We sell farm equipment online, straight to growers and spraying contractors, and have nothing yet for wet or steep fields that tractors can't enter.
We need a battery-powered crop-spraying quadcopter, 8,000 a year.

1. It carries 20 litres of liquid.
2. It runs on one 48 V battery to suit our chargers, flies 0.13 h from a full-tank take-off, and averages 5.8 kW, which our field generator can keep up with.
3. It sprays at least 6 L/min over an even 4 m swath. Drop size is set from the ground station, and nothing drips when spraying stops.
4. It follows planned lines within 0.1 m, holds its height over the crop and stops for obstacles ahead.
5. With battery and empty tank it weighs at most 32 kg, for two people to lift.
6. It ships fully built in a crate of 1.6 x 1.6 x 0.65 m inside, which also fits a pickup.
7. One gloved person changes tank or battery without tools, each with the other in place. A lifted tank doesn't leak.
8. It survives a 2 g landing with a full tank, and the tank stays located at 1 g sideways. Spray outlets stand at least 150 mm off the ground.
9. Electronics and battery are IP67. The aircraft is hosed down daily and meets pesticide and fertiliser.
10. No wrongly placed plug or reversed battery may cause damage. Customers change blades and legs with hex keys, so that a broken part doesn't become a returned aircraft.
11. Factory cost is at most 2,800 US dollars with battery, without charger.
12. The maker has machining, sheet metal, moulding and electronics assembly in house. Regular suppliers cover castings, forgings, profiles, composites, blown and thermoformed plastics, rubber, springs, tube work and finishing.

## Design

**What has to be lifted**

The mass budget is 25.8 kg with battery, so 45.8 kg at take-off. Adding up metal arms and solid nylon blades gives nearer 28.5 kg, so I size the structure for 48.5 kg. That is 48.5 x 9.81 / 4 = 119 N a rotor.

A landing at 2 g puts 48.5 x 9.81 x 2 / 2 = 476 N on each skid. A 22 kg full tank pushes sideways with 216 N at 1 g.

**Large propellers, fixed arms**

The rotors stand on a 1,188 mm square with 980 mm propellers. At 45.8 kg the ideal hover power is 4 x 112 N x 7.9 m/s = 3.5 kW. The 5.8 kW allowed then needs 61 % from battery to air. Ideal power goes with one over diameter, so 800 mm propellers would need about 7.1 kW and miss the flight time.

Folding arms would make a smaller parcel, but need four hinges in the most heavily bent place. With only the blades folded inward the aircraft is about 1.37 m wide, so it fits the crate and the arms stay fixed.

The arms could be carbon tube. Drawn 6061 tube, 40 x 1.5, weighs about 1.2 kg for all four, some 0.5 kg more than carbon. The cost aim decides for aluminium. At peak thrust the longer rear arm sees 201 N x 674 mm / 1,683 mm³ = 80 MPa at its clamp, a third of the 240 MPa yield; fatigue there is to be tested.

**A frame around the tank**

Two extruded 6063 side beams, 60 x 25, run beside the tank's waist. Each has three cells: bolts above and below, cables between. One profile, turned over, serves both sides. Crossbeams with screw ports join them. Leg plates and arm clamps are A380 die castings, since thousands a year repay the dies and ribs come free.

The skids are bent 22 x 2 tube. With 476 N at the middle of a 682 mm span, 81 N m / 577 mm³ = 141 MPa. A 1 mm wall would reach about 245 MPa, at the yield limit.

**Tank and battery that don't block each other**

The tank is blown HDPE, which resists the chemicals and forms handle, sump and locating lugs in one shot. Rotational moulding takes many minutes a piece, so blowing suits 8,000 better. It holds 21.2 litres, leaving room for air. Threaded necks are turned and spin-welded on, because the blown wall is too thin to cut threads in.

The tank overhangs the battery and reaches x = 204. A pack drawn straight up, with its front edge near x = 170, would hit it. Moving the pack aft upsets the balance, so the bay leans 20 degrees and the pack slides out past the tank. Quarter-turn latches with ball detents hold both: two on the tank, one on the battery.

A spring closes a poppet in the outlet when the tank is lifted, and a pin in the receiver opens it when the tank is lowered.

**Metering and throwing the liquid**

Pressure nozzles tie drop size to orifice and pressure. Spinning discs set it by speed, so each rotor has a 54 mm acetal disc below it, in the downwash.

One pump with four valves would need balancing. Four peristaltic pumps feed one disc each, wet only their tubes and shut when stopped, as one of three rollers always closes the tube. The gap between roller and track is 2.5 mm for two 1.6 mm walls, a squeeze of about a fifth. A tube of 6.4 bore on a 17.7 mm radius moves at most 3.6 mL a turn, so 600 rpm gives up to 2.1 L/min each.

**What turns, and what drives it**

- Rotors: hover needs about 6.2 N m at 45.8 kg and 6.5 N m at 48.5 kg, estimated at 2,100 rpm. The motor gives 6.5 rated and 11 peak, so 1.7 times full weight for manoeuvres, trimmed to about 1.6 by the current limit below, but no continuous margin at the higher mass: weight must come off or the motor grow. Drive is direct. Two 6002 bearings carry the shaft; circlips pass the lift to the die-cast base.
- Discs: 0.035 kg/s x 42 m/s x 0.027 m = 0.040 N m at 15,000 rpm, against 0.045 rated.
- Pumps: 0.3 N m rated and 0.6 peak. Tube friction is to be tested.

**Blades**

Carbon blades would be lighter and stiffer. At 64,000 a year, moulded PA6-GF30 serves the cost aim. Each blade pulls an estimated 3.2 kN at full speed. Its bonded 16 x 14 bush spreads that to 3,200 / 224 = 14 MPa, and the shoulder bolt, held at both ends, sees about 1,600 / 16.3 = 98 MPa in shear at the neck above its M6 thread. Beside the bush the nylon sees about 40 MPa; its fatigue life when moist has to be worked out. The fork of forged hub and stamped clamp plate lets the blade fold.

**Power and wiring**

Hover draws 5,800 / 48 = 121 A, or 60 A on each of two contacts a pole. Bursts of 320 A would put 160 A on contacts rated 150 A, so the flight board holds the total under 2 x 150 = 300 A; how evenly a pole's two contacts share the current is to be tested, and the limit lowered to suit. Leads of 10 mm² run in ducts under the beams to copper bus bars in the nose. From there a pair runs through each arm, beside a CAN cable and a hose.

Each speed controller sits potted in its pod, with fins in the air that the motor bell draws through. Flight, hub and spray boards have gasketed boxes. The inlets of the hub and spray boards take six-way plugs, the radars four-way and the other board cables, coax apart, eight-way, so a feed can't enter backward through a branch fuse. Two keys, one at each end of the bay on the same long side and 2 mm taller than the pins, hold up a reversed pack.

Rotor windings and magnets, pump and disc motors, cell packs, radars, antenna elements, O-rings, plugs and fittings are bought.

**Assembly and repair**

The frame is screwed up in a jig, then takes skids and arms, which are finished on the bench with pod, motor and atomizer. Pump set, receiver, battery bay and nose follow, then wiring, covers, tank, battery and propellers. A blade comes off with its clamp plate. A skid comes off with ten screws.

**Check against the brief**

1. 20 litres: met, 21.2 to the roof.
2. 48 V: met. 0.13 h at 5.8 kW uses 754 of 864 Wh. But at full weight the shafts alone take about 4 x 6.2 N m x 220 rad/s = 5.5 kW, which leaves little for losses and spraying, and 28.5 kg empty needs more. The load lightens as it sprays, so time and average power are to be tested.
3. At least 6 L/min: up to 8.6 by displacement, less what the rollers take up. Flow, swath and drop size to be tested. No drip: pumps shut, but the hoses beyond them are to be tested.
4. Line, height and obstacles: two RTK antennas and two radars, to be tested. The obstacle radar looks only forward.
5. At most 32 kg: met by either estimate, 25.8 or 28.5 kg.
6. Crate: met, about 1.37 x 1.36 x 0.56 m with blades folded.
7. Tool-free changes: each slides out past the other. Reaching the latch under the frame with gloves, and valve tightness, are to be tested.
8. Landing: with both skids down, 141 MPa is within the 240 MPa yield. One skid first, as on a slope, could see 282 MPa, so it needs a stronger tube; the whole frame to be tested. Tank: forks on both beams locate it, but their strength at 216 N has to be worked out. Outlets: met at 171 mm.
9. IP67 and washing: to be tested. The pods drain and the motors are open, with varnished windings. Lamp boards and bus bars have no seal: missed until potted or gasketed. Pesticide and fertiliser: the tank resists them, but solvent-based sprays swell the silicone hoses and pump tubes, which need another material, such as FKM. Ammonium fertilisers attack the brass hose tails, which must become stainless steel or plastic.
10. Wrong plugs: supplies have separate pins; all swaps to be tested. The four coax plugs are alike, so a radio could burn out an RTK antenna's amplifier; they must be keyed apart. Reversed battery: met by two keys. The pack has about 1.3 mm of play a side in its 75 mm deep bay, and on one key it would tilt until its far end met the pins, 2.6 / 75 x 206 = 7 mm down where 2 + 1.5 = 3.5 mm is enough, as its contacts lie 1.5 mm deep. On two it can only lean across the bay, which brings it 2.6 / 75 x 50 = 1.7 mm down at the farther pins; to be tested. Hex-key repairs: met for blades and legs.
11. Cost: not costed; every part has to be priced before release. Aluminium arms, nylon blades, castings and shared profiles serve it.
12. Making: in-house work and regular suppliers cover the parts; plastic welding is to be confirmed.

Weak spots: the tank receiver clears the ground by only 47 mm, so a stone could break it; a guard is still to be added. A new arm means rethreading its cables.

The gravest weak spots: fire protection of the motor feeds is missed. They have no fuses, so a chafed lead could start a fire; each needs one at the bus bars. Still to be worked out are a rating that passes the motor's bursts yet blows before the 6 mm² lead burns, and a place for it among the stacked lugs. A lost rotor means a lost aircraft, and 48.5 kg coming down. The ground station keeps planned lines clear of itself and of marked roads and houses, but the distance is missing; it has to be worked out from speed, height and how far the aircraft carries on with three rotors. The model below has no motor fuses, and they and this distance hold up its release.

design.py (build123d, millimetres) builds the pieces and their assembly, and ends with product, the parts list, where each made piece names the folder of its shop programs. Its other words: bodies: what moves as one, the first standing still; joins: how the copies of a body hold; joints: a tree, each at 0 in the pose drawn; after: joints that move first; holds_by: the pair that keeps a setting, or hand, or load; followers: pushed along until they touch; springs: their two ends; cables: drawn only; order: each copy with the way it comes from, and how far; show: about six seconds of the product at work; comes_out: pulls right out; carries: the load of its use; yearly: how many are made in a year; spec: the ratings, loads, sizes and flows of such a product; drives: what moves each axis; tools: tool points with their payload; balances: it walks, flies, swims or balances. Part 1 of 5:

FILE: design.py
"""Crop-spraying quadcopter, 20 litres: nose toward -x, its left side toward -y, the origin under the middle of the rotor square."""

import math
from collections import namedtuple
from functools import cache
from itertools import product as combinations

from build123d import *


Drilled = namedtuple("Drilled", "at along d depth tap tap_depth ream pitch", defaults=(0, 0, 0, 0))
UP, DOWN, FORE, AFT, LEFT, RIGHT = (0, 0, 1), (0, 0, -1), (-1, 0, 0), (1, 0, 0), (0, -1, 0), (0, 1, 0)
SIDES = (-1, 1)


def mirrored(half):
    """An outline symmetric about X, from the corners (x, y, radius) of its +y half in rising x."""
    return [(x, -y, r) for x, y, r in half] + half[::-1]


def oblong(x0, x1, y0, y1, r=0):
    return [(x0, y0, r), (x1, y0, r), (x1, y1, r), (x0, y1, r)]


def centred(length, width, r):
    return oblong(-length / 2, length / 2, -width / 2, width / 2, r)


def pairs(*spots):
    """Each spot and its twin across the XZ plane."""
    return [(x, side * y, *rest) for x, y, *rest in spots for side in SIDES]


def circle_of(count, r, start=0):
    return [(r * math.cos(a := math.radians(start + 360 * k / count)), r * math.sin(a)) for k in range(count)]


DRAFT, CAST_DRAFT, FORGE_DRAFT = 1, 2, 5
M3_BOARD_HOLE, M3_CLEAR, M4_CLEAR, M6_CLEAR = 3.2, 3.4, 4.5, 6.6
TIGHT, GLUE_LINE = 0.08, 0.04  # a press fit in acetal, across; a bonded seat, each side
SPLIT = 0.5  # half the gap between two clamp halves
NIP = 0.1  # half the gap at their bosses: the halves close on the tube by so much, then the bosses meet and bear the M5 screws at 4 N m

# ---- Layout
ROTOR_OFFSET = 594
ARM_Z = 300
FRONT_SWEEP, REAR_SWEEP = 52, 35  # arm against the centre line
Station = namedtuple("Station", "name x y heading spin hub folds")  # spin 1: anticlockwise from above
STATIONS = [
    Station("front left", -1, -1, 180 + FRONT_SWEEP, -1, 15, (-80, -44)),
    Station("front right", -1, 1, 180 - FRONT_SWEEP, 1, 60, (-57, -75)),
    Station("rear left", 1, -1, -REAR_SWEEP, 1, 70, (-27, -9)),
    Station("rear right", 1, 1, REAR_SWEEP, -1, 88, (-1, -3)),
]

ARM_D, ARM_WALL = 40, 1.5
ARM_END = -31  # from the rotor axis
PEG_D, PEG_HOLE, PEG_H, POD_PEG_X, ROOT_PEG = 6, 6.2, 3, -52, 12  # pegs clock the tube near its ends, where it is hardly bent
ANTENNA_X = -563
COAX_D, COAX_HOLE, COAX_BUSH = 2, 6, (4.4, 7.5, 1.2)  # bore, head and its height; the holes lie on the neutral axis
EAR_Y, EAR_W = 27, 11  # clamp screws from the arm's axis, and their bosses
Root = namedtuple("Root", "sweep tube_start wall screws bolts")  # wall and screws along the beam; bolts along and across the arm
FRONT_ROOT = Root(FRONT_SWEEP, 17, (-50, 42), (-43, -26, 35), [(47, -EAR_Y), (76, -EAR_Y), (20, EAR_Y), (76, EAR_Y)])
REAR_ROOT = Root(REAR_SWEEP, 30, (-72, 56), (-64, -36, 47), [(68, -EAR_Y), (89, -EAR_Y), (32, EAR_Y), (89, EAR_Y)])
ROOT_GRIP, ROOT_WALL, ROOT_FOOT, ROOT_BOSS_H, ROOT_COLLAR, ROOT_WASHER_T = 70, 3.5, 7, 11.5, 2.5, 2

# ---- Frame
BEAM_H, BEAM_W, BEAM_WALL = 60, 25, 2
BEAM_IN, BEAM_FRONT, BEAM_REAR = 125, -300, 128
BEAM_OUT, BEAM_TOP, BEAM_BOTTOM = BEAM_IN + BEAM_W, ARM_Z + BEAM_H / 2, ARM_Z - BEAM_H / 2
BOLT_ROW, CABLE_CELL, CELL_WEB = 22.5, 16, 1.5  # three cells: bolts above and below, cables between
BEAM_SLOT_H, BEAM_SLOT_R = 28, 7
FRONT_SLOT, HOSE_SLOT = (-268, -200), (-150, -62)  # cable ways in the inner wall
ROOT_SLOTS = (42, 60)  # lengths of those behind the front and rear arms
FAIRING_SCREW_X, DUCT_SCREW_X = (-268, -140), (-85, 70)
PLATE_T = 4  # cheeks and leg brackets
FRAME_IN = BEAM_IN - PLATE_T
CROSSBEAM_X = (-180, 114)  # the third leans with the battery
CROSS_W, CROSS_BAR, PORT_X, CROSS_HOLE_Y = 24, 11, 6, 40
CHEEK = [(98, 270, 3), (245, 270, 12), (279, 203, 8), (334, 230, 8), (284, 330, 20), (250, 366, 12), (112, 366, 8), (98, 332, 8)]
CHEEK_TRUSS = [(134, 271, 4), (248, 271, 1), (245, 365, 1), (134, 365, 5)]
CHEEK_POCKETS = [[(137, 274, 2), (240, 274, 1), (137, 360, 1)], [(242, 276, 1), (242, 362, 1), (139, 362, 1)]]
CHEEK_RIM = [(243, 277, 1), (279.5, 204.5, 7), (332.5, 230.5, 7), (283, 329.5, 19), (249.5, 364.5, 5), (243, 364.5, 1)]
LEG_BRACKET = [(-327, 223, 8), (-272, 202, 8), (-205, 270, 12), (-166, 270, 3), (-166, 330, 3), (-300, 330, 3), (-300, 292, 12)]
LEG_BRACKET_RIM = [(-325.5, 223.5, 7), (-272.5, 203.5, 7), (-209, 267.5, 5), (-308.5, 267.5, 5)]
RIB_H, RIB_T = 12, 3.5  # the leg sockets sit on the ribs
TIE_AT, TIE_D = (-281, 226), 10  # a tie under the nose keeps the front legs from spreading, as the tail beam does the rear ones
DUCT_FRONT, DUCT_REAR, DUCT_H, DUCT_WALL, DUCT_R = -105, 90, 18, 1.5, 3  # for the battery leads
DUCT_LEADS, DUCT_DATA, DUCT_BUSH_L = [(-4.5, -11.5), (4.5, -11.5)], (0, -6.5), 10
PAD, PAD_T = oblong(-75, 60, 127, 141, 3), 6  # under the tank
GUIDE_X, GUIDE_H, GUIDE_WALL, GUIDE_SCREWS = 48, 20.5, 2.3, [(-24.5, 0), (24.5, 0)]  # forks for the tank's lugs
GUIDE_PRONG = [(32, -30, 4), (32, 29, 3), (22, 29, 3), (17, 8, 10), (17, -19, 8)]

# ---- Skids
SKID_D, SKID_WALL, SKID_BEND = 22, 2, 55
SLEEVE_D, SLEEVE_BORE, SLEEVE_L, SLEEVE_X = 28, 21.4, 80, (-170, 55, 280)
SOCKET_AXIS, SOCKET_L, SOCKET_SEAT, SOCKET_WING, SOCKET_WING_T, SOCKET_FLAT = 15, 44, 26, 24, 6, 29.5
SOCKET_SCREWS = [(u, v) for u in (-19, 19) for v in (-17, 17)]  # across and along the leg
LEG_Y, SKID_Y = BEAM_IN + RIB_H + SOCKET_AXIS, 212
SKID_PATH = [(-278, LEG_Y, 262), (-306, LEG_Y, 190), (-346, 184, 112), (-272, SKID_Y, SLEEVE_D / 2), (410, SKID_Y, SLEEVE_D / 2), (320, LEG_Y, 190), (283, LEG_Y, 264)]

# ---- Pod, about the crossing of arm and rotor axes, +x outboard
MOUNT_FLANGE = mirrored([(-73, 33, 5), (-42, 34, 6), (-22, 55, 8), (36, 55, 8), (64, 30, 6)])
MOUNT_TRAY, MOUNT_ROOM = oblong(-31, 64, -32, 32, 8), oblong(-28, 58.5, -29, 29, 5)
MOUNT_WALL, DECK_Z, DECK_PAD_D, LAMP_X = 3, 26, 59, 63
SADDLE, CAP_W = (-73, -30), 68
CLAMP_SCREWS, CAP_BOSS_H, MOUNT_BOSS_H = pairs((-65, EAR_Y), (-40, EAR_Y)), 11, 10
MOTOR_SCREWS = circle_of(4, 25, 45)  # motor face: four M5 on a 50 circle
PILOT_D, PILOT_PLAY, PILOT_H = 28, 0.06, 2.5
PHASE_X, PHASE_PITCH, PHASE_HOLE, PHASE_PIN_D, PHASE_PIN_L, PHASE_SOCKET_D = 38.5, 12, 7, 5, 28, 8  # bullet connectors
PHASE_HOLES = [(PHASE_X, k * PHASE_PITCH) for k in (-1, 0, 1)]
POTTING_TOP, ESC_PARTS_H, ESC_COIL, ESC_COIL_H = 0, 2, (14, 25), 3.8
CAPACITOR_X, CAPACITOR_D, CAPACITOR_L = 11, 12.5, 20
CAPACITOR_Z = POTTING_TOP - 2.5 + CAPACITOR_D / 2
POD_SCREWS, ESC_SCREWS = pairs((-14, 49), (30, 49)), pairs((6, 39), (44, 39))
LAMP_SCREW_Y, LAMP_SCREW_Z, LAMP_LEAD_Z, LAMP_LEAD_HOLE = 18, 7, 5, 6.5  # the hole passes a JST GH plug
LAMP_SOCKET = (-9, LAMP_LEAD_Z)
POD_WAIST = mirrored([(-82, 38, 22), (-35, 66, 22), (35, 66, 22), (78, 34, 22)])
POD_CROWN = mirrored([(-79, 22, 16), (-28, 54, 22), (28, 54, 22), (69, 28, 16)])
POD_CHIN = mirrored([(-78, 16, 12), (-27, 53, 18), (27, 53, 18), (62, 27, 16)])
POD_FLOOR = mirrored([(-34, 14, 10), (-15, 32, 12), (15, 32, 12), (32, 15, 12)])
POD_WALL, POD_TOP, POD_BOTTOM, POD_CHINE, POD_CHIN_Z, POD_MOUTH = 2, 28, -55, -10, -28, 92
POD_UPPER = [(0, POD_WAIST, 0, 2), (11, POD_WAIST, 0.5, 2.2), (POD_TOP, POD_CROWN, 0, 1.6)]  # z, outline, drawn in by, wall across
POD_LOWER = [(0, POD_WAIST, 0, 2), (POD_CHINE, POD_WAIST, 0.5, 2.2), (POD_CHIN_Z, POD_CHIN, 0, 2.7), (POD_BOTTOM, POD_FLOOR, 0, 1)]
LAMP_W, LAMP_H, LAMP_R = 48, 22, 2
LENS = [(44, 62.5, 16.5, 7), (52, 61.5, 16.3, 7), (82, 39, 15.5, 7), (87, 30, 12.5, 5)]  # x, half width, half height, corner
LENS_SEAT = 67
SCREEN, SCREEN_T, SCREEN_HOLE, SCREEN_PITCH = centred(34, 18, 5), 0.46, 2.7, 3.8
SCREEN_HOLES = [(SCREEN_PITCH * (i - 3), SCREEN_PITCH * (j - 1.5)) for i in range(7) for j in range(4)]
POD_SLOTS = [oblong(x - 2, x + 2, y - 6, y + 6, 1.8) for x, y in pairs((-4, 42), (3, 42), (10, 42))] + [oblong(36, 56, y - 2, y + 2, 1.8) for y in (-10.5, -3.5, 3.5, 10.5)]  # air inlets under the fins
BOARD_T = 1.6
ESC_CASE, ESC_FLOOR, ESC_BOARD_Z, ESC_X, ESC_BOARD, ESC_BOARD_R = oblong(-6, 62, -34, 34, 8), -8, -7, 28, 62, 6
ESC_BOARD_SCREWS, ESC_PAD, ESC_PAD_T = pairs((0, 27)), centred(56, 44, 3), 1.2
ESC_POWER_PADS, ESC_PHASE_PADS = [(-25, 7), (-25, -7)], [(x - ESC_X, y) for x, y in PHASE_HOLES]  # from the middle of the board
ESC_SIGNAL, ESC_SPINNER, ESC_LAMP, ESC_CAN = (-24, 23), (-18.5, -25), (24, 25), (-25.3, -21.5)
ESC_FINS, ESC_FIN_L, ESC_FIN_H = range(4, 53, 8), 54, 18  # they run from screen to screen
SPINNER_SOCKET, SPINNER_SOCKET_D = (-13, -20), 8

# ---- Motor, inside
STATOR_D, STATOR_BORE, STATOR_Z, STATOR_H, SLOTS, POLES = 92, 62, 42, 22, 36, 42
AIR_GAP, RING_D = 0.5, 100
SHAFT_D, BEARING_D, BEARING_W, BEARING_Z = 15, 32, 9, (34, 57)  # ball bearing 6002
BEARING_TOP = BEARING_Z[1] + BEARING_W
BASE_FOOT_D, BASE_TOP, BASE_BOSS_Z = 66, 70, 32.5
BORE_GROOVE, SHAFT_GROOVE, SHIM_T = (33.7, 1.3), (14.3, 1.1), 1  # DIN 472 32 and DIN 471 15
SHAFT_CLIP_Z, JOURNAL_D = BEARING_Z[0] - SHIM_T - 1, SHAFT_D + 0.01  # m5
BELL_D, BELL_RIM, BELL_TOP, PROP_SEAT, SPIGOT_D, SHAFT_PRESS = 105, 30, 82, 84, 18, 0.04
BELL_VANES, BELL_VANE, BELL_VANE_Z = 12, oblong(34, 49, -1.4, 1.4, 1), 69  # the bell is a fan
BELL_SLOT, BELL_SLOT_D = (73.5, 76.5), 95
INNER_SPACER_D = 19
PROP_SCREWS = circle_of(4, 15, 45)  # propeller seat: four M4 on a 30 circle

# ---- Propeller
PIN_X, PIN_D, PIN_L, HUB_T, HUB_W, HUB_BLOCK_D = 45, 8, 20, 10, 26, 42
BLADE_ROOT_W, BLADE_ROOT_T, BLADE_WASHER_T, BLADE_PLAY, CLAMP_T, CLAMP_INSET = 46, 14, 0.5, 0.2, 4.76, 1
BLADE_BUSH_D, BLADE_BUSH_BORE, BLADE_BOSS_D, BLADE_EYE_T = 16, PIN_D + 0.1, 24, 5.6
BLADE_NECK = (16, 19)  # its leading and trailing edge: the centroid lies on the line of pull
FORK = BLADE_ROOT_T + 2 * BLADE_WASHER_T + BLADE_PLAY
BLADE_Z, CLAMP_Z = PROP_SEAT + HUB_T + BLADE_WASHER_T + BLADE_ROOT_T / 2, PROP_SEAT + HUB_T + FORK
FOLD_LEAD, FOLD_LAG = (180 - math.degrees(math.asin((HUB_BLOCK_D / 2 + edge) / PIN_X)) for edge in BLADE_NECK)
BLADE = [(5, *BLADE_NECK, 0, 5.2, 3.5, 0), (30, *BLADE_NECK, 2, 5.7, 3.5, 0), (55, 21, 29, 13.5, 6.1, 2, 0), (88, 29, 45, 19.5, 6.3, 1.2, 0.5), (131, 33, 54, 18.5, 6.3, 1, 1.5),
         (186, 31, 51, 16, 6.3, 1, 3), (246, 28, 44, 14, 6.2, 1, 4.5), (306, 24, 37, 12.5, 5.7, 1, 6), (361, 20, 30, 11, 4.7, 1, 7.5), (403, 16, 24, 10, 3.6, 1, 8.5),
         (429, 11, 20, 9.5, 2.8, 1, 9), (445, 2, 17, 9.5, 1.8, 1, 9.5)]
CAMBER = 0.035

# ---- Atomizer, inside
STEM_D, STEM_WALL, STEM_FLANGE_D, STEM_FLANGE_T, STEM_END, SPINNER_Z = 41, 1.8, 58, 2.5, -116, -92
STEM_SCREWS, SPINNER_SCREWS = circle_of(4, 25, 45), pairs((0, 9.5))  # motor face: M3 across 19
SPINNER_D, SPINNER_H, SPINNER_STUD = 27.9, 25, 12
SPINNER_LEAD, SPINNER_PLUG_D = (11.5, 0), 8.5
FEED_X, FEED_D, FEED_WALL, FEED_TOP, FEED_END = -17.5, 5.5, 0.5, -36, -120
DISC_D, DISC_Z, DISC_HUB, DISC_FLOOR, DISC_VANES = 54, SPINNER_Z - SPINNER_H, 4, -8, 30

# ---- Antennas
MAST, SHEATH = (32, 22, 136), (24, 14, 114)  # diameter at the arm and at the tip, length
ANTENNA_SCREWS, ANTENNA_SADDLE, ANTENNA_WALL = pairs((-13, 28), (13, 28)), 24, 2
COAX_WAY = [(SPLIT, 31), (14, 30.5), (32.5, 7)]  # height and reach of the channel that leads the coax round the arm
SHEATH_BOSS_H, ANTENNA_NIP = 4.5, 0.05  # each half closes on the arm by the nip, then the bosses meet

# ---- Nose
CARRIER = mirrored([(-472, 42, 12), (-374, 115, 20), (-194, 115, 8)])
CARRIER_FLANGE = mirrored([(-298, 148, 4), (-102, 148, 4), (-102, 124, 4), (-170, 112, 8)])
CARRIER_WALL, CARRIER_BOTTOM, CARRIER_TOP = 2.5, 236, BEAM_TOP + 3
FLOOR_Z = CARRIER_BOTTOM + CARRIER_WALL
COVER_POSTS = pairs((-427, 50, 342), (-300, 90, 372))
MOUSE_HOLE = (-206, 44, 102, 266)  # x, y from, y to, top: the way in for the battery leads
# Facets by three points each, on the +y half
NOSE_FLANKS = [[(-490, 45, 318), (-491, 46, 280), (-379, 125, 280)], [(-378, 128, 272), (-304, 140, 290), (-304, 134, 365)], [(-304, 138, 290), (-195, 150, 340), (-195, 142, 420)],
               [(-488, 45, 322), (-425, 85, 345), (-450, 35, 364)], [(-378, 124, 330), (-304, 134, 368), (-420, 88, 346)], [(-425, 85, 345), (-195, 135, 412), (-285, 48, 425)]]
NOSE_RIDGE = [(-494, 300), (-492, 324), (-452, 366), (-366, 412), (-290, 444), (-200, 444)]  # x, z along the spine
SPINE_FLANK = [(-450, 30, 366), (-260, 42, 444), (-260, 54, 420)]
NOSE_EDGE = [(-520, 306, 0), (-420, 330, 12), (-382, 318, 12), (-374, 274, 6), (-324, 290, 8), (-304, 359, 12), (-246, 374, 20), (-190, 418, 0)]
NOSE_BACK = mirrored([(-258, 58, 10), (-194, 130, 0), (-194, 200, 0), (-100, 200, 0)])
NOSE_R, NOSE_WALL = 8, 2.5
FAIRING_RIM = [(-300, 333, 0), (-102, 333, 0), (-102, 340, 2), (-194, 413, 5), (-246, 372, 20), (-300, 357, 5)]
FAIRING_FACE = [(-296, 333.5, 0), (-120, 333.5, 0), (-120, 340, 2), (-200, 376, 5), (-246, 363, 20), (-296, 352, 5)]
FAIRING_Y, FAIRING_WALL, FAIRING_SCREW_Y = (138, 143, 152), 2, 132
RADAR_X, RADAR, RADAR_SCREWS = -464, (44, 66, 66), pairs((10, 22))
HEIGHT_RADAR_X, HEIGHT_RADAR, HEIGHT_RADAR_SCREWS = -426, (48, 66, 14), pairs((0, 22))
LATCH_REACH, LATCH_HEEL, LATCH_W, LATCH_T, LATCH_RIM, LATCH_PIVOT = 32, 15, 24, 4, 10, 5  # the pivot is a shoulder as long as it is thick
LATCH_OPEN, DETENT_R, DETENT_L, DETENT_BALL, DETENT_STROKE, DIMPLE_DEPTH = 90, 9.5, 12, 3, 0.9, 1.53  # a ball plunger in the heel drops into a dimple, shut and open
DIMPLES = [circle_of(1, DETENT_R, 180 + turn)[0] for turn in (0, LATCH_OPEN)]
TANK_LATCH, SUMP_LATCH_Y = (-272, 0, 447), -86

# ---- Boxes and bus bars
BOX_FLANGE, BOX_WALLS, BOX_H, BOX_WALL = oblong(-31, 31, -62, 62, 6), oblong(-28, 28, -52, 52, 6), 20, 2
BOX_FLOOR_T, GASKET_T, GASKET_FITTED, GASKET_HOLE = 1.52, 1.5, 1, 5.8
BOX_SCREWS, BOX_BOARD_SCREWS = pairs((-22, 57), (22, 57)), pairs((0, 31))
PORT_COLUMN, PORT_ROWS, PLUG_D, PLUG_SQUEEZE, PLUG_Z, PLUG_TOP = 13, (22, 40), 12, 0.7, 9.5, 32
PORT_KEY = oblong(6.5, 9.5, -1, 1, 0.8)
PLUG_WAYS, PLUG_PITCH = {"Plug": 8, "Feed plug": 6, "Radar plug": 4}, 2  # contacts in two rows about the port's axis
BOX_PORTS = pairs(*combinations((-PORT_COLUMN, PORT_COLUMN), PORT_ROWS))
BOX_BOARD, BOX_BOARD_R, BOX_BOARD_Z = (50, 98), 4, 5
FLIGHT_X, HUB_X, SPRAY_HUB_X = -380, -312, -135
DAMPER_D, DAMPER_H, DAMPER_STUD, DAMPER_HOLE = 8, 10, 6, 4.5
BUS_X, BUS_STUD_Y, BUS_Z, BUS_BAR, BUS_T, BUS_WASHER_T = (-218, -262), (-30, 0, 30), 256, centred(18, 80, 4), 1.9, 1.6
BUS_MIDDLE, BUS_SCREW_Y, BUS_SCREW_HOLE, BUS_NUT = sum(BUS_X) / 2, -15, 3.9, (10, 5.2)  # ISO 4032 M6: across flats, height
BUS_LID, BUS_LID_TOP, BUS_LID_WALL, BUS_LID_SCREWS = centred(70, 100, 6), 276, 2, pairs((0, 34))
FUSE_BLOCK, FUSE_H, FUSE_SCREWS, FEED_LEAD_Y = centred(18, 46, 3), 14, pairs((0, 10)), 15
Lug = namedtuple("Lug", "width palm length tube bore barrel")
MAIN_LUG, ARM_LUG, HUB_LUG = Lug(11, 2, 26, 6.8, 4.8, 9), Lug(10, 1.7, 23, 5.5, 3.8, 8), Lug(11, 0.8, 22, 3.2, 1.6, 5)
LUG_FAN, HUB_LUG_FAN = (45, 95, 145), (225, 315)  # battery, rear arm, front arm; plus, minus

# ---- Tank; facets by three points each, on the +y half
TANK_R, TANK_BLEND, TANK_WALL = 14, 3, 2.5
TANK_ROOF, TANK_SHOULDER, TANK_FLANK = 512, 460, 154  # it holds 21.2 litres: the charge, and air under the vent
TANK_BACK = [(95, 0, 100), (95, 0, 400), (92, 150, 400)]  # 6 from the receiver's hanger, for it bulges by 2 or 3 when full
TANK_BODY = [[(-150, 0, TANK_ROOF), (200, 0, TANK_ROOF), (0, 90, TANK_ROOF - 2)], [(-150, 90, TANK_ROOF - 2), (200, 90, TANK_ROOF - 2), (0, TANK_FLANK, TANK_SHOULDER)],
             [(0, TANK_FLANK, 336), (70, TANK_FLANK, 336), (0, TANK_FLANK, TANK_SHOULDER)], [(-48, TANK_FLANK, 336), (-48, TANK_FLANK, TANK_SHOULDER), (-205, 105, 442)],
             [(-205, 105, 336), (-205, 105, 442), (-250, 58, 442)], [(-252, 0, 400), (-252, 0, 442), (-250, 58, 442)], [(-252, 0, 432), (-164, 0, TANK_ROOF), (-162, 60, TANK_ROOF - 1)],
             [(-225, 85, 446), (-160, 82, TANK_ROOF - 2), (-75, TANK_FLANK, TANK_SHOULDER)], [(-252, 0, 394), (-212, 0, 354), (-210, 140, 356)], [(-212, 0, 354), (-135, 0, 333), (-135, 140, 338)],
             [(-100, 0, 333), (97, 0, 333), (0, 150, 336)], [(66, TANK_FLANK, 336), (66, TANK_FLANK, TANK_SHOULDER), (200, 94, 442)], [(204, 0, 440), (204, 0, 500), (202, 94, 440)]]
TANK_STEP = [TANK_BACK, [(97, 0, 398), (200, 0, 434), (97, 150, 401)]]  # over the battery
TANK_WAIST = [TANK_BACK, [(0, 103, 100), (97, 103, 100), (0, 103, 300)], [(0, 0, 380), (50, 0, 380), (0, 50, 380)]]
TANK_THROAT = [[(-100, 0, 280), (-100, 0, 336), (-98, 103, 280)], [(-100, 0, 293), (0, 0, 241), (0, 103, 244)]]
TANK_SUMP = [[(-8, 0, 100), (-8, 0, 300), (-6, 103, 100)], [(0, 0, 108), (97, 0, 108), (0, 103, 111)]]
TANK_LEDGE, TANK_LEDGE_Y, CATCH_R = oblong(-256, -215, 414, TANK_LATCH[2] - 0.5, 6), 26, 5  # under the nose latch
TANK_GROOVE = oblong(79, 120, BEAM_BOTTOM - LATCH_RIM + 0.5, BEAM_BOTTOM + 8, CATCH_R)  # takes the sump latch, and stiffens the back
TANK_PANEL, TANK_PANEL_DEPTH = oblong(-48, 42, 364, 442, 10), 1.5
TANK_LUG_D, TANK_LUG_Y, TANK_LUG_R = 32, (96, 119), 7
HANDLE, HANDLE_D = [(-158, 492), (-112, 544), (6, 544), (6, 494)], 22
Neck = namedtuple("Neck", "x d pitch collar end cap_d")
FILLER, VENT, OUTLET = Neck(150, 70, 3, 516, 536, 92), Neck(60, 48, 3, 519, 539, 70), Neck(48, 40, 2, 104.5, 94, 46)
NECK_WALL, NECK_SPIGOT, THREAD_RELIEF = 4.5, 3, 4  # threaded necks are spin-welded on the blown collars
COLLAR_WALL, COLLAR_SEAT = 2, 4  # what the router leaves of the blown wall when it sizes a collar's bore, and how deep
CAP_H, CAP_WALL, CAP_SEAL_T, CAP_SEAL_FITTED, CAP_SEAL_W, SEAL_SEAT, SEAL_OVERSIZE, VENT_HOLE = 20, 2.5, 2, 1.7, 3.5, 1.5, 0.5, 6

# ---- Valve and receiver
VALVE_Z = OUTLET.end - CAP_SEAL_FITTED
VALVE_SPIGOT_D, VALVE_BORE, VALVE_END, VALVE_LIFT, POPPET_FOOT, STRAINER_TOP = 20, 14.4, 63, 7, 77, 130
POPPET_HEAD, POPPET_D, VALVE_NUT_H = VALVE_Z + VALVE_LIFT + 2, 20, 12
RECEIVER_Z, RECEIVER_T, RECEIVER_TOP = 53, 3, 83
SEAL_BORE, SEAL_W, FUNNEL_SEAT, FUNNEL_D = 30.05, 7, 5, 41  # lip seal 20 x 30 x 7
SEAL_Z = RECEIVER_TOP - FUNNEL_SEAT - SEAL_W
RECEIVER = oblong(-38, 72, -25, 25, 6)
RECEIVER_SCREWS, SUCTION_X = pairs((-30, 18), (65, 18)), -20
SENSOR_AT, SENSOR_Z, SENSOR_D, SENSOR_H, SENSOR_STUD, SENSOR_PAD_T = (16, 16), 76.5, 13, 28, 16, 5  # it sounds the level through the sump's floor
HANGER_T, HANGER_R, HANGER_X, HANGER_W = 3.04, 4, 101, 100

# ---- Pumps, about the shaft, +z outboard and +y up
PUMP_X, PUMP_PITCH, PUMP_Y, PUMP_Z = -92, 58, 98, 208
TRACK_R, PUMP_WALL, PUMP_H, PUMP_NECK = 22.5, 2.5, 23, 30
TUBE_D, TUBE_BORE, TUBE_Z, TUBE_END, ELBOW_Y = 9.6, 6.4, 13, 38, 46
TUBE_R = TRACK_R - TUBE_D / 2
HOSE_D, HOSE_BORE = 8, 5
ROLLER_D, ROLLER_L, ROLLER_PIN, ROLLERS = 12, 14.6, 4, circle_of(3, 14, 90)  # they squeeze the tube's two walls by a fifth
CARRIER_Z, CARRIER_T, CARRIER_FLAT = 3.5, 2, 11.2
CARRIER_PLAN = [(x, y, 4.2) for x, y in circle_of(3, 2 * CARRIER_FLAT, 90)]  # the tube is fed in and out past its flats as the rotor turns
PUMP_MOTOR_D, PUMP_MOTOR_L, PUMP_SHAFT, PUMP_FLAT, PUMP_PILOT = 32, 68, 6, 2.5, 16
PUMP_MOTOR_SCREWS, PUMP_COVER_SCREWS = circle_of(3, 13, 30), [(0, 26), (-19, -19), (19, -19)]
BRACKET_T = 1.9
BRACKET_TOP = mirrored([(-192, 50, 4), (-170, 66, 4), (-150, 66, 3), (-150, PUMP_Y - 2 * BRACKET_T, 0), (-76, PUMP_Y - 2 * BRACKET_T, 0)])
BRACKET_LEG = [(-150, BEAM_BOTTOM - 2 * BRACKET_T, 0), (-150, 186, 12), (-19, 186, 6), (-19, 210, 6), (-38, 240, 6), (-68, 262, 4), (-76, 262, 2), (-76, BEAM_BOTTOM - 2 * BRACKET_T, 0)]
INLET_X = PUMP_PITCH / 2 - TUBE_R
INLET_Z = PUMP_Z + ELBOW_Y
STAY_X, STAY_W, STAY_T, STAY_TAB, STAY_Z = -27, 14, 1.52, 8, (197, ARM_Z - BOLT_ROW)  # straps hang the bracket's rear from the side beams
PUMP_LEAD_HOLES, PUMP_LEAD_D = pairs((-128, 78)), 16
MANIFOLD = (-20, 26, 15, 28)  # from and to along x, half width, height
MANIFOLD_TOP, MANIFOLD_SCREWS = BEAM_BOTTOM - BRACKET_T, pairs((0, 10))

# ---- Battery
BATTERY_BOTTOM, BATTERY_TOP, BAY_TOP, BAY_BOTTOM = 128, 360, BEAM_TOP + 3, 258
BAY_SLEEVE, BAY_FLANGE, BAY_RIBS = oblong(-60, 60, -94, 94, 11), oblong(-124, 94, -120, 120, 6), (-66, -22, 22, 66)
BAY_FRONT, BAY_LEAN = 171, 20  # the bay leans aft about its front edge, so that the pack draws out past the tank's overhang
BAY_PLACE = Pos(BAY_FRONT, 0, BEAM_TOP) * Rot(0, BAY_LEAN, 0) * Pos(-BAY_SLEEVE[0][0], 0, -BEAM_TOP)
TAIL_BEAM_X, BATTERY_LATCH = 73, (79, 0, BATTERY_TOP + 1)
BAY_KEYS, BAY_KEY_H = [oblong(33.5, 36.5, *sorted((side * 99, side * 111)), 1.2) for side in SIDES], 18  # a pack turned end for end stands on both, clear of the pins
BUMPER_L, BUMPER_T, LID_RIB_H, LID_RIBS = 24, 2, 2, pairs((-30, 78), (-15, 78), (0, 78))
BATTERY_TUB, BATTERY_RIM, BATTERY_WALL = oblong(-56.5, 56.5, -90.5, 90.5, 8), oblong(-63, 63, -119, 119, 10), 2.5
BATTERY_SEAM, BATTERY_GASKET_W, BATTERY_GASKET_T, LID_GAP = BAY_TOP + 3, 3.5, 2, 1.35
CELLS, CELL_W, CELL_T, CELL_H = 13, 94, 12.3, 182
CELL_PAD, CELL_PAD_T, CELL_PAD_Z = centred(80, 40, 3), 8, (270, 210)  # heights on the long and the short walls
CONTACTS, CONTACT_D, CONTACT_SEAT, CONTACT_TOP, CONTACT_TAIL, CONTACT_FLOAT = pairs((-12, 107), (12, 107)), 8, 322, 349, 308, 0.4
SOCKET_CAP_SCREW_X, SOCKET_CAP_W, LID_SCREWS, LID_SEAT = 27, 18, pairs((-48, 106), (48, 106)), 350
GRIP_Y, GRIP_D, GRIP_H = 45, 10, 30
GRIP_FEET, RING_SEAT = pairs((0, GRIP_Y)), 0.8  # O-rings of 1 mm cord seal the lid's screw holes
BUTTON_AT, DATA_AT, DATA_D = [(30, 0)], [(-39, -107)], 7


# ================================================================ Features that many pieces share


def outline(corners, z=0, inset=0, plane=Plane.XY):
    """A face on corners (x, y, radius) that run anticlockwise, drawn in all round by inset."""
    arcs = []
    for before, (x, y, r), after in zip(corners[-1:] + corners, corners, corners[1:] + corners):
        a, b = Vector(x - before[0], y - before[1]).normalized(), Vector(after[0] - x, after[1] - y).normalized()
        turn = math.atan2(a.cross(b).Z, a.dot(b))
        corner = Vector(x, y, z) + Vector(-a.Y - b.Y, a.X + b.X) * (inset / (1 + a.dot(b)))
        reach = r and max(r - math.copysign(1, turn) * inset, 0.3) * math.tan(abs(turn) / 2)
        arcs.append((corner - a * reach, a, corner + b * reach))
    edges = []
    for (start, way, end), following in zip(arcs, arcs[1:] + arcs):
        edges += [Edge.make_tangent_arc(start, way, end)] if (end - start).length else []
        edges.append(Edge.make_line(end, following[0]))
    return plane * Face(Wire(edges))


def prism(corners, z0, z1, draft=0, inset=0, mode=Mode.ADD, plane=Plane.XY):
    """Extrudes an outline from z0 to z1, narrowing by its draft."""
    if not draft:
        return extrude(outline(corners, z0, inset, plane), amount=z1 - z0, dir=plane.z_dir, mode=mode)
    return loft([outline(corners, z0, inset, plane), outline(corners, z1, inset + slope(z1 - z0, draft), plane)], ruled=True, mode=mode)


def slope(height, draft=DRAFT):
    return abs(height) * math.tan(math.radians(draft))


def turned(profile):
    """A solid of revolution about Z from corners (r, z)."""
    return Solid.revolve(Face(Wire.make_polygon([(r, 0, z) for r, z in profile])), 360, Axis.Z)


def spin(profile, spots=((0, 0),), mode=Mode.ADD, plane=Plane.XY):
    """Revolves a profile at each spot."""
    add([plane * Pos(*spot) * turned(profile) for spot in spots], mode=mode)


def boss(spots, d, z0, z1, draft=DRAFT, mode=Mode.ADD, plane=Plane.XY):
    """A round boss, or with Mode.SUBTRACT a cored hole: d across at z0, narrowing toward z1."""
    spin([(0, z0), (d / 2, z0), (d / 2 - slope(z1 - z0, draft), z1), (0, z1)], spots, mode, plane)


def core(spots, d, z0, z1, draft=DRAFT / 2, plane=Plane.XY):
    boss(spots, d, z0, z1, draft, Mode.SUBTRACT, plane)


def drill(holes):
    """Drills, reams and taps; a thread is plain, at its major diameter."""
    cutters = []
    for hole in holes:
        r = (hole.ream or hole.d) / 2
        mouth = [(hole.tap / 2, -1), (hole.tap / 2, hole.tap_depth), (r, hole.tap_depth)] if hole.tap else [(r, -1)]
        cutters.append(Plane(hole.at, z_dir=hole.along) * turned([(0, -1), *mouth, (r, hole.depth), (0, hole.depth + 0.6 * r)]))
    add(cutters, mode=Mode.SUBTRACT)


def faceted(facets, inside, inset):
    """The convex body behind flat facets, each given by three points and moved in by inset."""
    with BuildPart() as body:
        with Locations(inside):
            Box(900, 900, 900)
        for a, b, c in ([Vector(p) for p in facet] for facet in facets):
            normal = (b - a).cross(c - a)
            split(bisect_by=Plane(a, z_dir=normal * normal.dot(a - Vector(inside))).offset(-inset), keep=Keep.BOTTOM)
    return body.part


def creases(part):
    """Its sharp edges, each with the normals of its two faces."""
    normals = {}
    for face in part.faces():
        for edge in face.edges().filter_by(lambda edge: edge.length > 0.001):
            normals.setdefault(edge, []).append(face.normal_at(edge @ 0.5))
    return [(edge, a, b[0]) for edge, (a, *b) in normals.items() if b and a.get_angle(b[0]) > 3]


def valleys(part):
    """Its sharp inside corners."""
    return [edge for edge, a, b in creases(part) if part.solid().is_inside(edge @ 0.5 + (a - b).normalized() * 0.3)]


def both_sides(facets):
    return facets + [[(x, -y, z) for x, y, z in facet] for facet in facets]


def ring(bore, d, height):
    with BuildPart() as part:
        with BuildSketch():
            Circle(d / 2)
            Circle(bore / 2, mode=Mode.SUBTRACT)
        extrude(amount=height)
    return part.part


def bent(corners, radius, d, bore=0):
    """Rod or tube along corners that are rounded to radius."""
    with BuildPart() as tube:
        with BuildLine() as path:
            FilletPolyline(*corners, radius=radius)
        with BuildSketch(Plane(path.line @ 0, z_dir=path.line % 0)):
            Circle(d / 2)
            if bore:
                Circle(bore / 2, mode=Mode.SUBTRACT)
        sweep()
    return tube.part


def other_hand(part, plane=Plane.XZ):
    with BuildPart() as twin:
        add(part)
        mirror(about=plane, mode=Mode.REPLACE)
    return twin.part


def saddle(x0, x1, wall, collar=0):
    """The solid upper half of a sleeve round an arm along X, with drafted ends and a collar at x1."""
    r, outer = ARM_D / 2, ARM_D / 2 + wall
    rim = [(outer, x1 - 6), (outer + collar, x1 - 5)] if collar else []
    with BuildPart() as half:
        spin([(0, x0), (r, x0), (outer, x0 + 0.6), *rim, (outer + collar, x1 - 1), (r, x1), (0, x1)], plane=Plane.YZ)
        split(bisect_by=Plane.XY.offset(SPLIT))
    return half.part


def arm_seat(x0, x1):
    return Solid.make_cylinder(ARM_D / 2, x1 - x0, Plane.YZ.offset(x0))


def peg(spot):
    boss([spot], PEG_D + 0.1, ARM_D / 2 + 1, ARM_D / 2 - PEG_H, 3)


def clamp_ears(spots, height, land=SPLIT, plane=Plane.XY):
    """Tall screw bosses, each run into the sleeve as a gusset; their lands stand proud of the split."""
    r = EAR_W / 2
    for x, y in spots:
        prism(oblong(x - r, x + r, *sorted((y * 0.4, y + math.copysign(r, y))), r - 0.5), SPLIT, height, CAST_DRAFT, plane=plane)
    if land < SPLIT:
        boss(spots, EAR_W - 0.4, SPLIT, land, 10, plane=plane)


def hexagon(across, z0, z1, mode=Mode.ADD, draft=0, plane=Plane.XY):
    prism([(x, y, 0) for x, y in circle_of(6, across / math.sqrt(3))], z0, z1, draft, mode=mode, plane=plane)


def dimples(plane):
    """In a latch's seat: 90 degree cones for the ball."""
    spin([(0, 0), (DIMPLE_DEPTH, 0), (0, -DIMPLE_DEPTH)], DIMPLES, Mode.SUBTRACT, plane)


def point(place, *xyz):
    return tuple((place * Pos(*xyz)).position)


SIDE_VIEW = Plane.XZ  # x and z as drawn; heights run toward -y
ORIGIN = [(0, 0)]


# ================================================================ Frame


def root_x(root):
    """Where the arm's axis crosses the side beam's outer face."""
    return (ROTOR_OFFSET - (ROTOR_OFFSET - BEAM_OUT) / math.tan(math.radians(root.sweep))) * (1 if root is REAR_ROOT else -1)


def root_screw_x(root):
    return [root_x(root) + x * (1 if root is REAR_ROOT else -1) for x in root.screws]


def bolt_rows(xs):
    return [(x, ARM_Z + side * BOLT_ROW) for x in xs for side in SIDES]


def ports(*crossbeams):
    return bolt_rows([CROSSBEAM_X[k] + side * PORT_X for k in crossbeams for side in SIDES])


def leg_plane(end, side=-1):
    """At the foot of a leg socket: z down the leg, y out of the frame."""
    top, following = (SKID_PATH[:2], SKID_PATH[:-3:-1])[end]
    way = (Vector(following) - Vector(top)).normalized()
    return Plane(Vector(top[0], side * (BEAM_IN + RIB_H), top[2]) + way * SOCKET_SEAT, x_dir=Vector(0, side, 0).cross(way), z_dir=way)


def leg_holes(end, side=-1):
    """Tapped through a cheek or leg bracket, for the socket's screws and the leg's bolt."""
    depth, sizes = RIB_H + PLATE_T, [(3.3, 4)] * len(SOCKET_SCREWS) + [(4.2, 5)]
    return [Drilled(point(leg_plane(end, side).location, u, 0, v), (0, -side, 0), d, depth + 3, tap, depth + 2) for (u, v), (d, tap) in zip(SOCKET_SCREWS + ORIGIN, sizes)]


BEAM_SECTION = oblong(0, BEAM_W, -BEAM_H / 2, BEAM_H / 2, 1.5)
BEAM_CELLS = [oblong(BEAM_WALL, BEAM_W - BEAM_WALL, *sorted(z), 1) for z in [(-CABLE_CELL, CABLE_CELL), *((s * (CABLE_CELL + CELL_WEB), s * (BEAM_H / 2 - 2.5)) for s in SIDES)]]
BEAM_SLOTS = {0: [FRONT_SLOT, HOSE_SLOT], BEAM_W: [(root_x(r) - n / 2, root_x(r) + n / 2) for r, n in zip((FRONT_ROOT, REAR_ROOT), ROOT_SLOTS)]}
BEAM_BOLTS = [Drilled((x, BEAM_W, z - ARM_Z), LEFT, 5.5, BEAM_W + 1) for x, z in ports(0, 1) + bolt_rows(root_screw_x(FRONT_ROOT) + root_screw_x(REAR_ROOT))]
BEAM_PILOTS = [Drilled((x, y, s * BEAM_H / 2), (0, 0, -s), 2.8, 4) for s in SIDES for xs, y in ((FAIRING_SCREW_X, FAIRING_SCREW_Y - BEAM_IN), (DUCT_SCREW_X, BEAM_W / 2)) for x in xs]
BEAM_PILOTS += [Drilled((GUIDE_X + x, 0, z), RIGHT, 2.8, 4) for x, z in GUIDE_SCREWS] + [Drilled((STAY_X, 0, s * BOLT_ROW), RIGHT, 2.8, 4) for s in SIDES]


def make_side_beam():
    """y = 0 is its inner face; turned over, it serves on the other side."""
    with BuildPart() as beam:
        prism(BEAM_SECTION, BEAM_FRONT, BEAM_REAR, plane=Plane.YZ)
        for cell in BEAM_CELLS:
            prism(cell, BEAM_FRONT, BEAM_REAR, plane=Plane.YZ, mode=Mode.SUBTRACT)
        for y, slots in BEAM_SLOTS.items():
            for x0, x1 in slots:
                prism(oblong(x0, x1, -BEAM_SLOT_H / 2, BEAM_SLOT_H / 2, BEAM_SLOT_R), -y - 3, -y + 3, plane=SIDE_VIEW, mode=Mode.SUBTRACT)
        drill(BEAM_BOLTS + BEAM_PILOTS)
    return beam.part


CROSS_SECTION = oblong(-CROSS_W / 2, CROSS_W / 2, -BEAM_H / 2, BEAM_H / 2, 1.5)
CROSS_CELL = oblong(BEAM_WALL - CROSS_W / 2, CROSS_W / 2 - BEAM_WALL, CROSS_BAR - BEAM_H / 2, BEAM_H / 2 - CROSS_BAR, 3)
CROSS_PORTS = pairs((-PORT_X, BOLT_ROW), (PORT_X, BOLT_ROW))
CROSS_HOLES = [Drilled((x, s * FRAME_IN, z), (0, -s, 0), 4.2, 18, 5, 15) for x, z in CROSS_PORTS for s in SIDES]
CROSS_HOLES += [Drilled((0, y, s * BEAM_H / 2), (0, 0, -s), 3.3, CROSS_BAR + 4, 4, CROSS_BAR + 2) for _, y in pairs((0, CROSS_HOLE_Y)) for s in SIDES]
CROSS_HOLES += [Drilled((0, SUMP_LATCH_Y, -BEAM_H / 2), UP, 3.3, CROSS_BAR + 4, 4, CROSS_BAR + 2)] + [Drilled((-x, SUMP_LATCH_Y + y, -BEAM_H / 2), UP, 2.8, 1) for x, y in DIMPLES]
TAIL_PORTS = [point(BAY_PLACE, TAIL_BEAM_X + x, 0, ARM_Z + z)[::2] for x, z in CROSS_PORTS]


def make_crossbeam():
    with BuildPart() as beam:
        prism(CROSS_SECTION, -FRAME_IN, FRAME_IN, plane=SIDE_VIEW)
        prism(CROSS_CELL, -FRAME_IN, FRAME_IN, plane=SIDE_VIEW, mode=Mode.SUBTRACT)
        core(CROSS_PORTS, 4.2, -FRAME_IN, FRAME_IN, 0, SIDE_VIEW)
        drill(CROSS_HOLES)
    return beam.part


def leg_seat(rim, end, bolts):
    """On a leg plate's outer face: a rim, and within it the ribs and bosses that carry the socket."""
    leg = leg_plane(end)
    seat = Plane(leg.origin, x_dir=leg.x_dir, z_dir=LEFT)
    row, half = SOCKET_SCREWS[-1][1], RIB_T / 2 - 0.5
    with BuildPart() as room:
        prism(rim, BEAM_IN + RIB_H, BEAM_IN, CAST_DRAFT, RIB_T, plane=SIDE_VIEW)
        for rib in [oblong(-half, half, -row, row), *(oblong(-70, 70, v - half, v + half) for v in (-row, row)), *(oblong(u - 3.5, u + 3.5, -row - 12, -row) for u, _ in SOCKET_SCREWS[::2])]:
            prism(rib, 0, -RIB_H, -CAST_DRAFT, mode=Mode.SUBTRACT, plane=seat)
        for spots, d in ((SOCKET_SCREWS, 9), (ORIGIN, 10)):
            boss(spots, d, 0, -RIB_H, -CAST_DRAFT, Mode.SUBTRACT, seat)
    prism(rim, BEAM_IN, BEAM_IN + RIB_H, CAST_DRAFT, plane=SIDE_VIEW)
    add(room.solids().filter_by(lambda pocket: pocket.volume > RIB_T * RIB_T * RIB_H), mode=Mode.SUBTRACT)
    core(bolts, 5.5, FRAME_IN, BEAM_IN, -3, SIDE_VIEW)
    for spots, d in ((SOCKET_SCREWS, 3.1), (ORIGIN, 3.9)):
        core(spots, d, 0, -RIB_H - PLATE_T, 1.5, seat)


def tapped(casting, holes):
    with BuildPart() as part:
        add(casting)
        drill(holes)
    return part.part


def cheek_casting():
    """Carries the tail beam and the rear leg, and guards the battery."""
    with BuildPart() as cheek:
        prism(CHEEK, FRAME_IN, BEAM_IN, CAST_DRAFT, plane=SIDE_VIEW)
        prism(CHEEK_TRUSS, BEAM_IN, BEAM_IN + RIB_H, CAST_DRAFT, plane=SIDE_VIEW)
        leg_seat(CHEEK_RIM, 1, ports(1) + TAIL_PORTS)
        for pocket in CHEEK_POCKETS:
            prism(pocket, BEAM_IN + RIB_H, BEAM_IN - 1, 3, plane=SIDE_VIEW, mode=Mode.SUBTRACT)
            prism([(x, y, r + 6) for x, y, r in pocket], BEAM_IN, FRAME_IN, 5, 6, Mode.SUBTRACT, SIDE_VIEW)
    return cheek.part


def make_left_cheek():
    return tapped(cheek_casting(), leg_holes(1))


def make_right_cheek():
    return other_hand(make_left_cheek())


def leg_bracket_casting():
    with BuildPart() as bracket:
        prism(LEG_BRACKET, FRAME_IN, BEAM_IN, CAST_DRAFT, plane=SIDE_VIEW)
        leg_seat(LEG_BRACKET_RIM, 0, [*ports(0), *bolt_rows(root_screw_x(FRONT_ROOT)), TIE_AT])
        prism(oblong(*FRONT_SLOT, ARM_Z - BEAM_SLOT_H / 2, ARM_Z + BEAM_SLOT_H / 2, BEAM_SLOT_R), FRAME_IN, BEAM_IN, -5, plane=SIDE_VIEW, mode=Mode.SUBTRACT)
    return bracket.part


def make_left_leg_bracket():
    return tapped(leg_bracket_casting(), leg_holes(0))


def make_right_leg_bracket():
    return other_hand(make_left_leg_bracket())


TIE_HOLES = [Drilled((0, s * FRAME_IN, 0), (0, -s, 0), 4.2, 18, 5, 15) for s in SIDES]


def make_leg_tie():
    with BuildPart() as tie:
        boss(ORIGIN, TIE_D, -FRAME_IN, FRAME_IN, 0, plane=SIDE_VIEW)
        drill(TIE_HOLES)
    return tie.part


def make_beam_cap():
    with BuildPart() as cap:
        prism(BEAM_SECTION, 0, -2, 10)
        prism(BEAM_CELLS[0], 0, 10, DRAFT / 2, 0.2)
        prism(BEAM_CELLS[0], 10, 0, DRAFT, 1.6, Mode.SUBTRACT)
    return cap.part


DUCT_HOLES = [Drilled((x, 0, z), way, d, 3) for x in DUCT_SCREW_X for z, way, d in ((0, DOWN, 3.8), (-DUCT_H, UP, 8))]
DUCT_SECTION = oblong(-BEAM_W / 2, BEAM_W / 2, -DUCT_H, 0, DUCT_R)
DUCT_BUSH_HOLES = [*((spot, 6.8) for spot in DUCT_LEADS), (DUCT_DATA, 3.8)]


def make_duct_bush():
    """Grips the leads where they leave a duct."""
    with BuildPart() as bush:
        prism(DUCT_SECTION, 0, DUCT_BUSH_L, DRAFT / 2, DUCT_WALL + GLUE_LINE, plane=Plane.YZ)
        for spot, d in DUCT_BUSH_HOLES:
            core([spot], d, 0, DUCT_BUSH_L, -DRAFT / 2, Plane.YZ)
    return bush.part


def make_cable_duct():
    with BuildPart() as duct:
        prism(DUCT_SECTION, DUCT_FRONT, DUCT_REAR, plane=Plane.YZ)
        prism(DUCT_SECTION, DUCT_FRONT, DUCT_REAR, inset=DUCT_WALL, plane=Plane.YZ, mode=Mode.SUBTRACT)
        drill(DUCT_HOLES)
    return duct.part


def make_tank_pad():
    with BuildPart() as pad:
        prism(PAD, 0, PAD_T)
    return pad.part


def make_tank_guide():
    """z = 0 lies on the side beam; its rim steadies the tank's waist, its fork takes a lug."""
    fork = GUIDE_PRONG + [(-x, y, r) for x, y, r in GUIDE_PRONG[::-1]]
    with BuildPart() as guide:
        prism(fork, 0, GUIDE_H, DRAFT)
        prism(fork, GUIDE_H, GUIDE_WALL, DRAFT, GUIDE_WALL, Mode.SUBTRACT)
        split(bisect_by=Plane.XY.rotated((-35, 0, 0)).move(Pos(0, 12, GUIDE_H)), keep=Keep.BOTTOM)  # lead-in
        core(GUIDE_SCREWS, 3.9, GUIDE_WALL, 0)
    return guide.part


def skid_holes(side):
    return [Drilled(tuple(leg_plane(end, side).from_local_coords((0, SOCKET_AXIS + SKID_D / 2, 0))), (0, -side, 0), 5.2, SKID_D + 1) for end in (0, 1)]


def make_right_skid():
    with BuildPart() as skid:
        add(bent(SKID_PATH, SKID_BEND, SKID_D, SKID_D - 2 * SKID_WALL))
        drill(skid_holes(1))
    return skid.part


def make_left_skid():
    return other_hand(make_right_skid())


def make_skid_sleeve():
    return ring(SLEEVE_BORE, SLEEVE_D, SLEEVE_L)


SOCKET_HALF = [(SOCKET_WING, 0, 1), (SOCKET_WING, SOCKET_WING_T, 1), (14, SOCKET_WING_T, 1), (14, 21, 6), (6, SOCKET_FLAT, 3)]
SOCKET_SECTION = SOCKET_HALF + [(-x, y, r) for x, y, r in SOCKET_HALF[::-1]]
SOCKET_BORE = SKID_D + 0.3
SOCKET_HOLES = [Drilled((u, 0, v), RIGHT, M4_CLEAR, SOCKET_WING_T + 1) for u, v in SOCKET_SCREWS] + [Drilled((0, 0, 0), RIGHT, 5.2, SOCKET_FLAT + 1)]

def make_leg_socket():
    with BuildPart() as socket:
        prism(SOCKET_SECTION, -SOCKET_L / 2, SOCKET_L / 2)
        core([(0, SOCKET_AXIS)], SOCKET_BORE, -SOCKET_L / 2, SOCKET_L / 2, 0)
        drill(SOCKET_HOLES)
    return socket.part


# ================================================================ Arms


def arm_start(root):
    """The tube's inner end, from the rotor axis."""
    return root.tube_start - (ROTOR_OFFSET - BEAM_OUT) / math.sin(math.radians(root.sweep))


def arm_holes(root):
    pegs = [Drilled((x, 0, ARM_D / 2), DOWN, PEG_HOLE, ARM_D + 1) for x in (POD_PEG_X, arm_start(root) + ROOT_PEG)]
    return pegs + [Drilled((ANTENNA_X, ARM_D / 2, 0), LEFT, COAX_HOLE, ARM_D + 1)] * (root is REAR_ROOT)


def arm_tube(root):
    with BuildPart() as tube:
        with BuildSketch(Plane.YZ.offset(arm_start(root))):
            Circle(ARM_D / 2)
            Circle(ARM_D / 2 - ARM_WALL, mode=Mode.SUBTRACT)
        extrude(amount=ARM_END - arm_start(root))
        drill(arm_holes(root))
    return tube.part


def make_front_arm():
    return arm_tube(FRONT_ROOT)


def make_rear_arm():
    return arm_tube(REAR_ROOT)


def on_arm(root, along, across):
    return tuple(Vector(along, across).rotate(Axis.Z, root.sweep))[:2]


def root_holes(root, hand=1):
    return [Drilled((x, 0, hand * BOLT_ROW), RIGHT, 4.2, ROOT_FOOT + 4, 5, ROOT_FOOT + 2) for x in root.screws]


def root_casting(root, stock=0):
    """Half of a split flange: y = 0 lies on the side beam, z = 0 on the arm's axis."""
    mouth, (x0, x1) = root.tube_start + ROOT_GRIP, root.wall
    bolts = [on_arm(root, *bolt) for bolt in root.bolts]
    web = [(x0 + 2, 2, 0), (x1 - 2, 2, 0), (*on_arm(root, root.bolts[0][0] - 6, -35), 6), (*on_arm(root, mouth - 4, -35), 6), (*on_arm(root, mouth - 4, 35), 6), (*on_arm(root, 5, 37), 30), (x0 + 2, 6, 0)]
    with BuildPart() as half:
        add(saddle(-40, mouth, ROOT_WALL, ROOT_COLLAR), rotation=(0, 0, root.sweep))
        split(bisect_by=Plane.XZ.offset(-2), keep=Keep.BOTTOM)
        prism(oblong(x0, x1, -1.1 - stock, ROOT_FOOT + 0.5, 1.5), SPLIT, BEAM_H / 2, CAST_DRAFT)
        prism(web, SPLIT, SPLIT + ROOT_WALL, 3)
        clamp_ears(root.bolts, ROOT_BOSS_H, NIP, Plane.XY.rotated((0, 0, root.sweep)))
        add(arm_seat(-60, mouth + 1), rotation=(0, 0, root.sweep), mode=Mode.SUBTRACT)
        peg(on_arm(root, root.tube_start + ROOT_PEG, 0))
        core(bolts, 5.4, ROOT_BOSS_H, NIP, -CAST_DRAFT)
    return half.part


def root_clamp(root):
    with BuildPart() as half:
        add(root_casting(root))
        split(bisect_by=Plane.XZ, keep=Keep.BOTTOM)  # the foot is milled flat
        drill(root_holes(root))
    return half.part


def make_front_clamp_a():
    return root_clamp(FRONT_ROOT)


def make_front_clamp_b():
    return other_hand(root_clamp(FRONT_ROOT), Plane.XY)


def make_rear_clamp_a():
    return root_clamp(REAR_ROOT)


def make_rear_clamp_b():
    return other_hand(root_clamp(REAR_ROOT), Plane.XY)


def coax_way(wall=0):
    levels = [outline(centred(2 * (2.2 + wall - slope(z)), 2 * (reach + wall), 1 + wall), z + wall / 2 * (z > SPLIT)) for z, reach in COAX_WAY]
    return Solid.make_loft([level.outer_wire() for level in levels], ruled=True)


def radome(sizes, boss_h, hole):
    foot, tip, length, reach = sizes[0] / 2, sizes[1] / 2, sizes[2], ARM_D / 2 + COAX_BUSH[2] + 0.2
    with BuildPart() as shell:
        add(saddle(-ANTENNA_SADDLE, ANTENNA_SADDLE, 2.5))
        prism(mirrored([(1 - ANTENNA_SADDLE, 23, 2), (-18, 34, 5), (18, 34, 5), (ANTENNA_SADDLE - 1, 23, 2)]), SPLIT, SHEATH_BOSS_H - 0.3, DRAFT)
        for end in (boss_h, ANTENNA_NIP):
            boss(ANTENNA_SCREWS, 8, SPLIT, end)
        spin([(0, 10), (foot, 10), (tip, length - 2), (tip - 2, length), (0, length)])
        add(coax_way(ANTENNA_WALL))
        add(coax_way(), mode=Mode.SUBTRACT)
        spin([(0, 5), (foot - ANTENNA_WALL, 5), (tip - ANTENNA_WALL, length - 3), (tip - 3, length - ANTENNA_WALL), (0, length - ANTENNA_WALL)], mode=Mode.SUBTRACT)
        add(arm_seat(-30, 30), mode=Mode.SUBTRACT)
        core(ORIGIN, COAX_BUSH[1] + 0.2, -reach, reach, 0, SIDE_VIEW)  # the heads of the two bushes clock it
        core(ANTENNA_SCREWS, hole, ANTENNA_NIP, boss_h)
    return shell.part


def make_antenna_mast():
    return radome(MAST, 11, 2.8)


def make_aerial_sheath():
    return radome(SHEATH, SHEATH_BOSS_H, 3.9)


# ================================================================ Pod

MOUNT_HOLES = [Drilled((x, y, DECK_Z), DOWN, d, 6) for spots, d in ((MOTOR_SCREWS, 5.5), (PHASE_HOLES, PHASE_HOLE)) for x, y in spots]
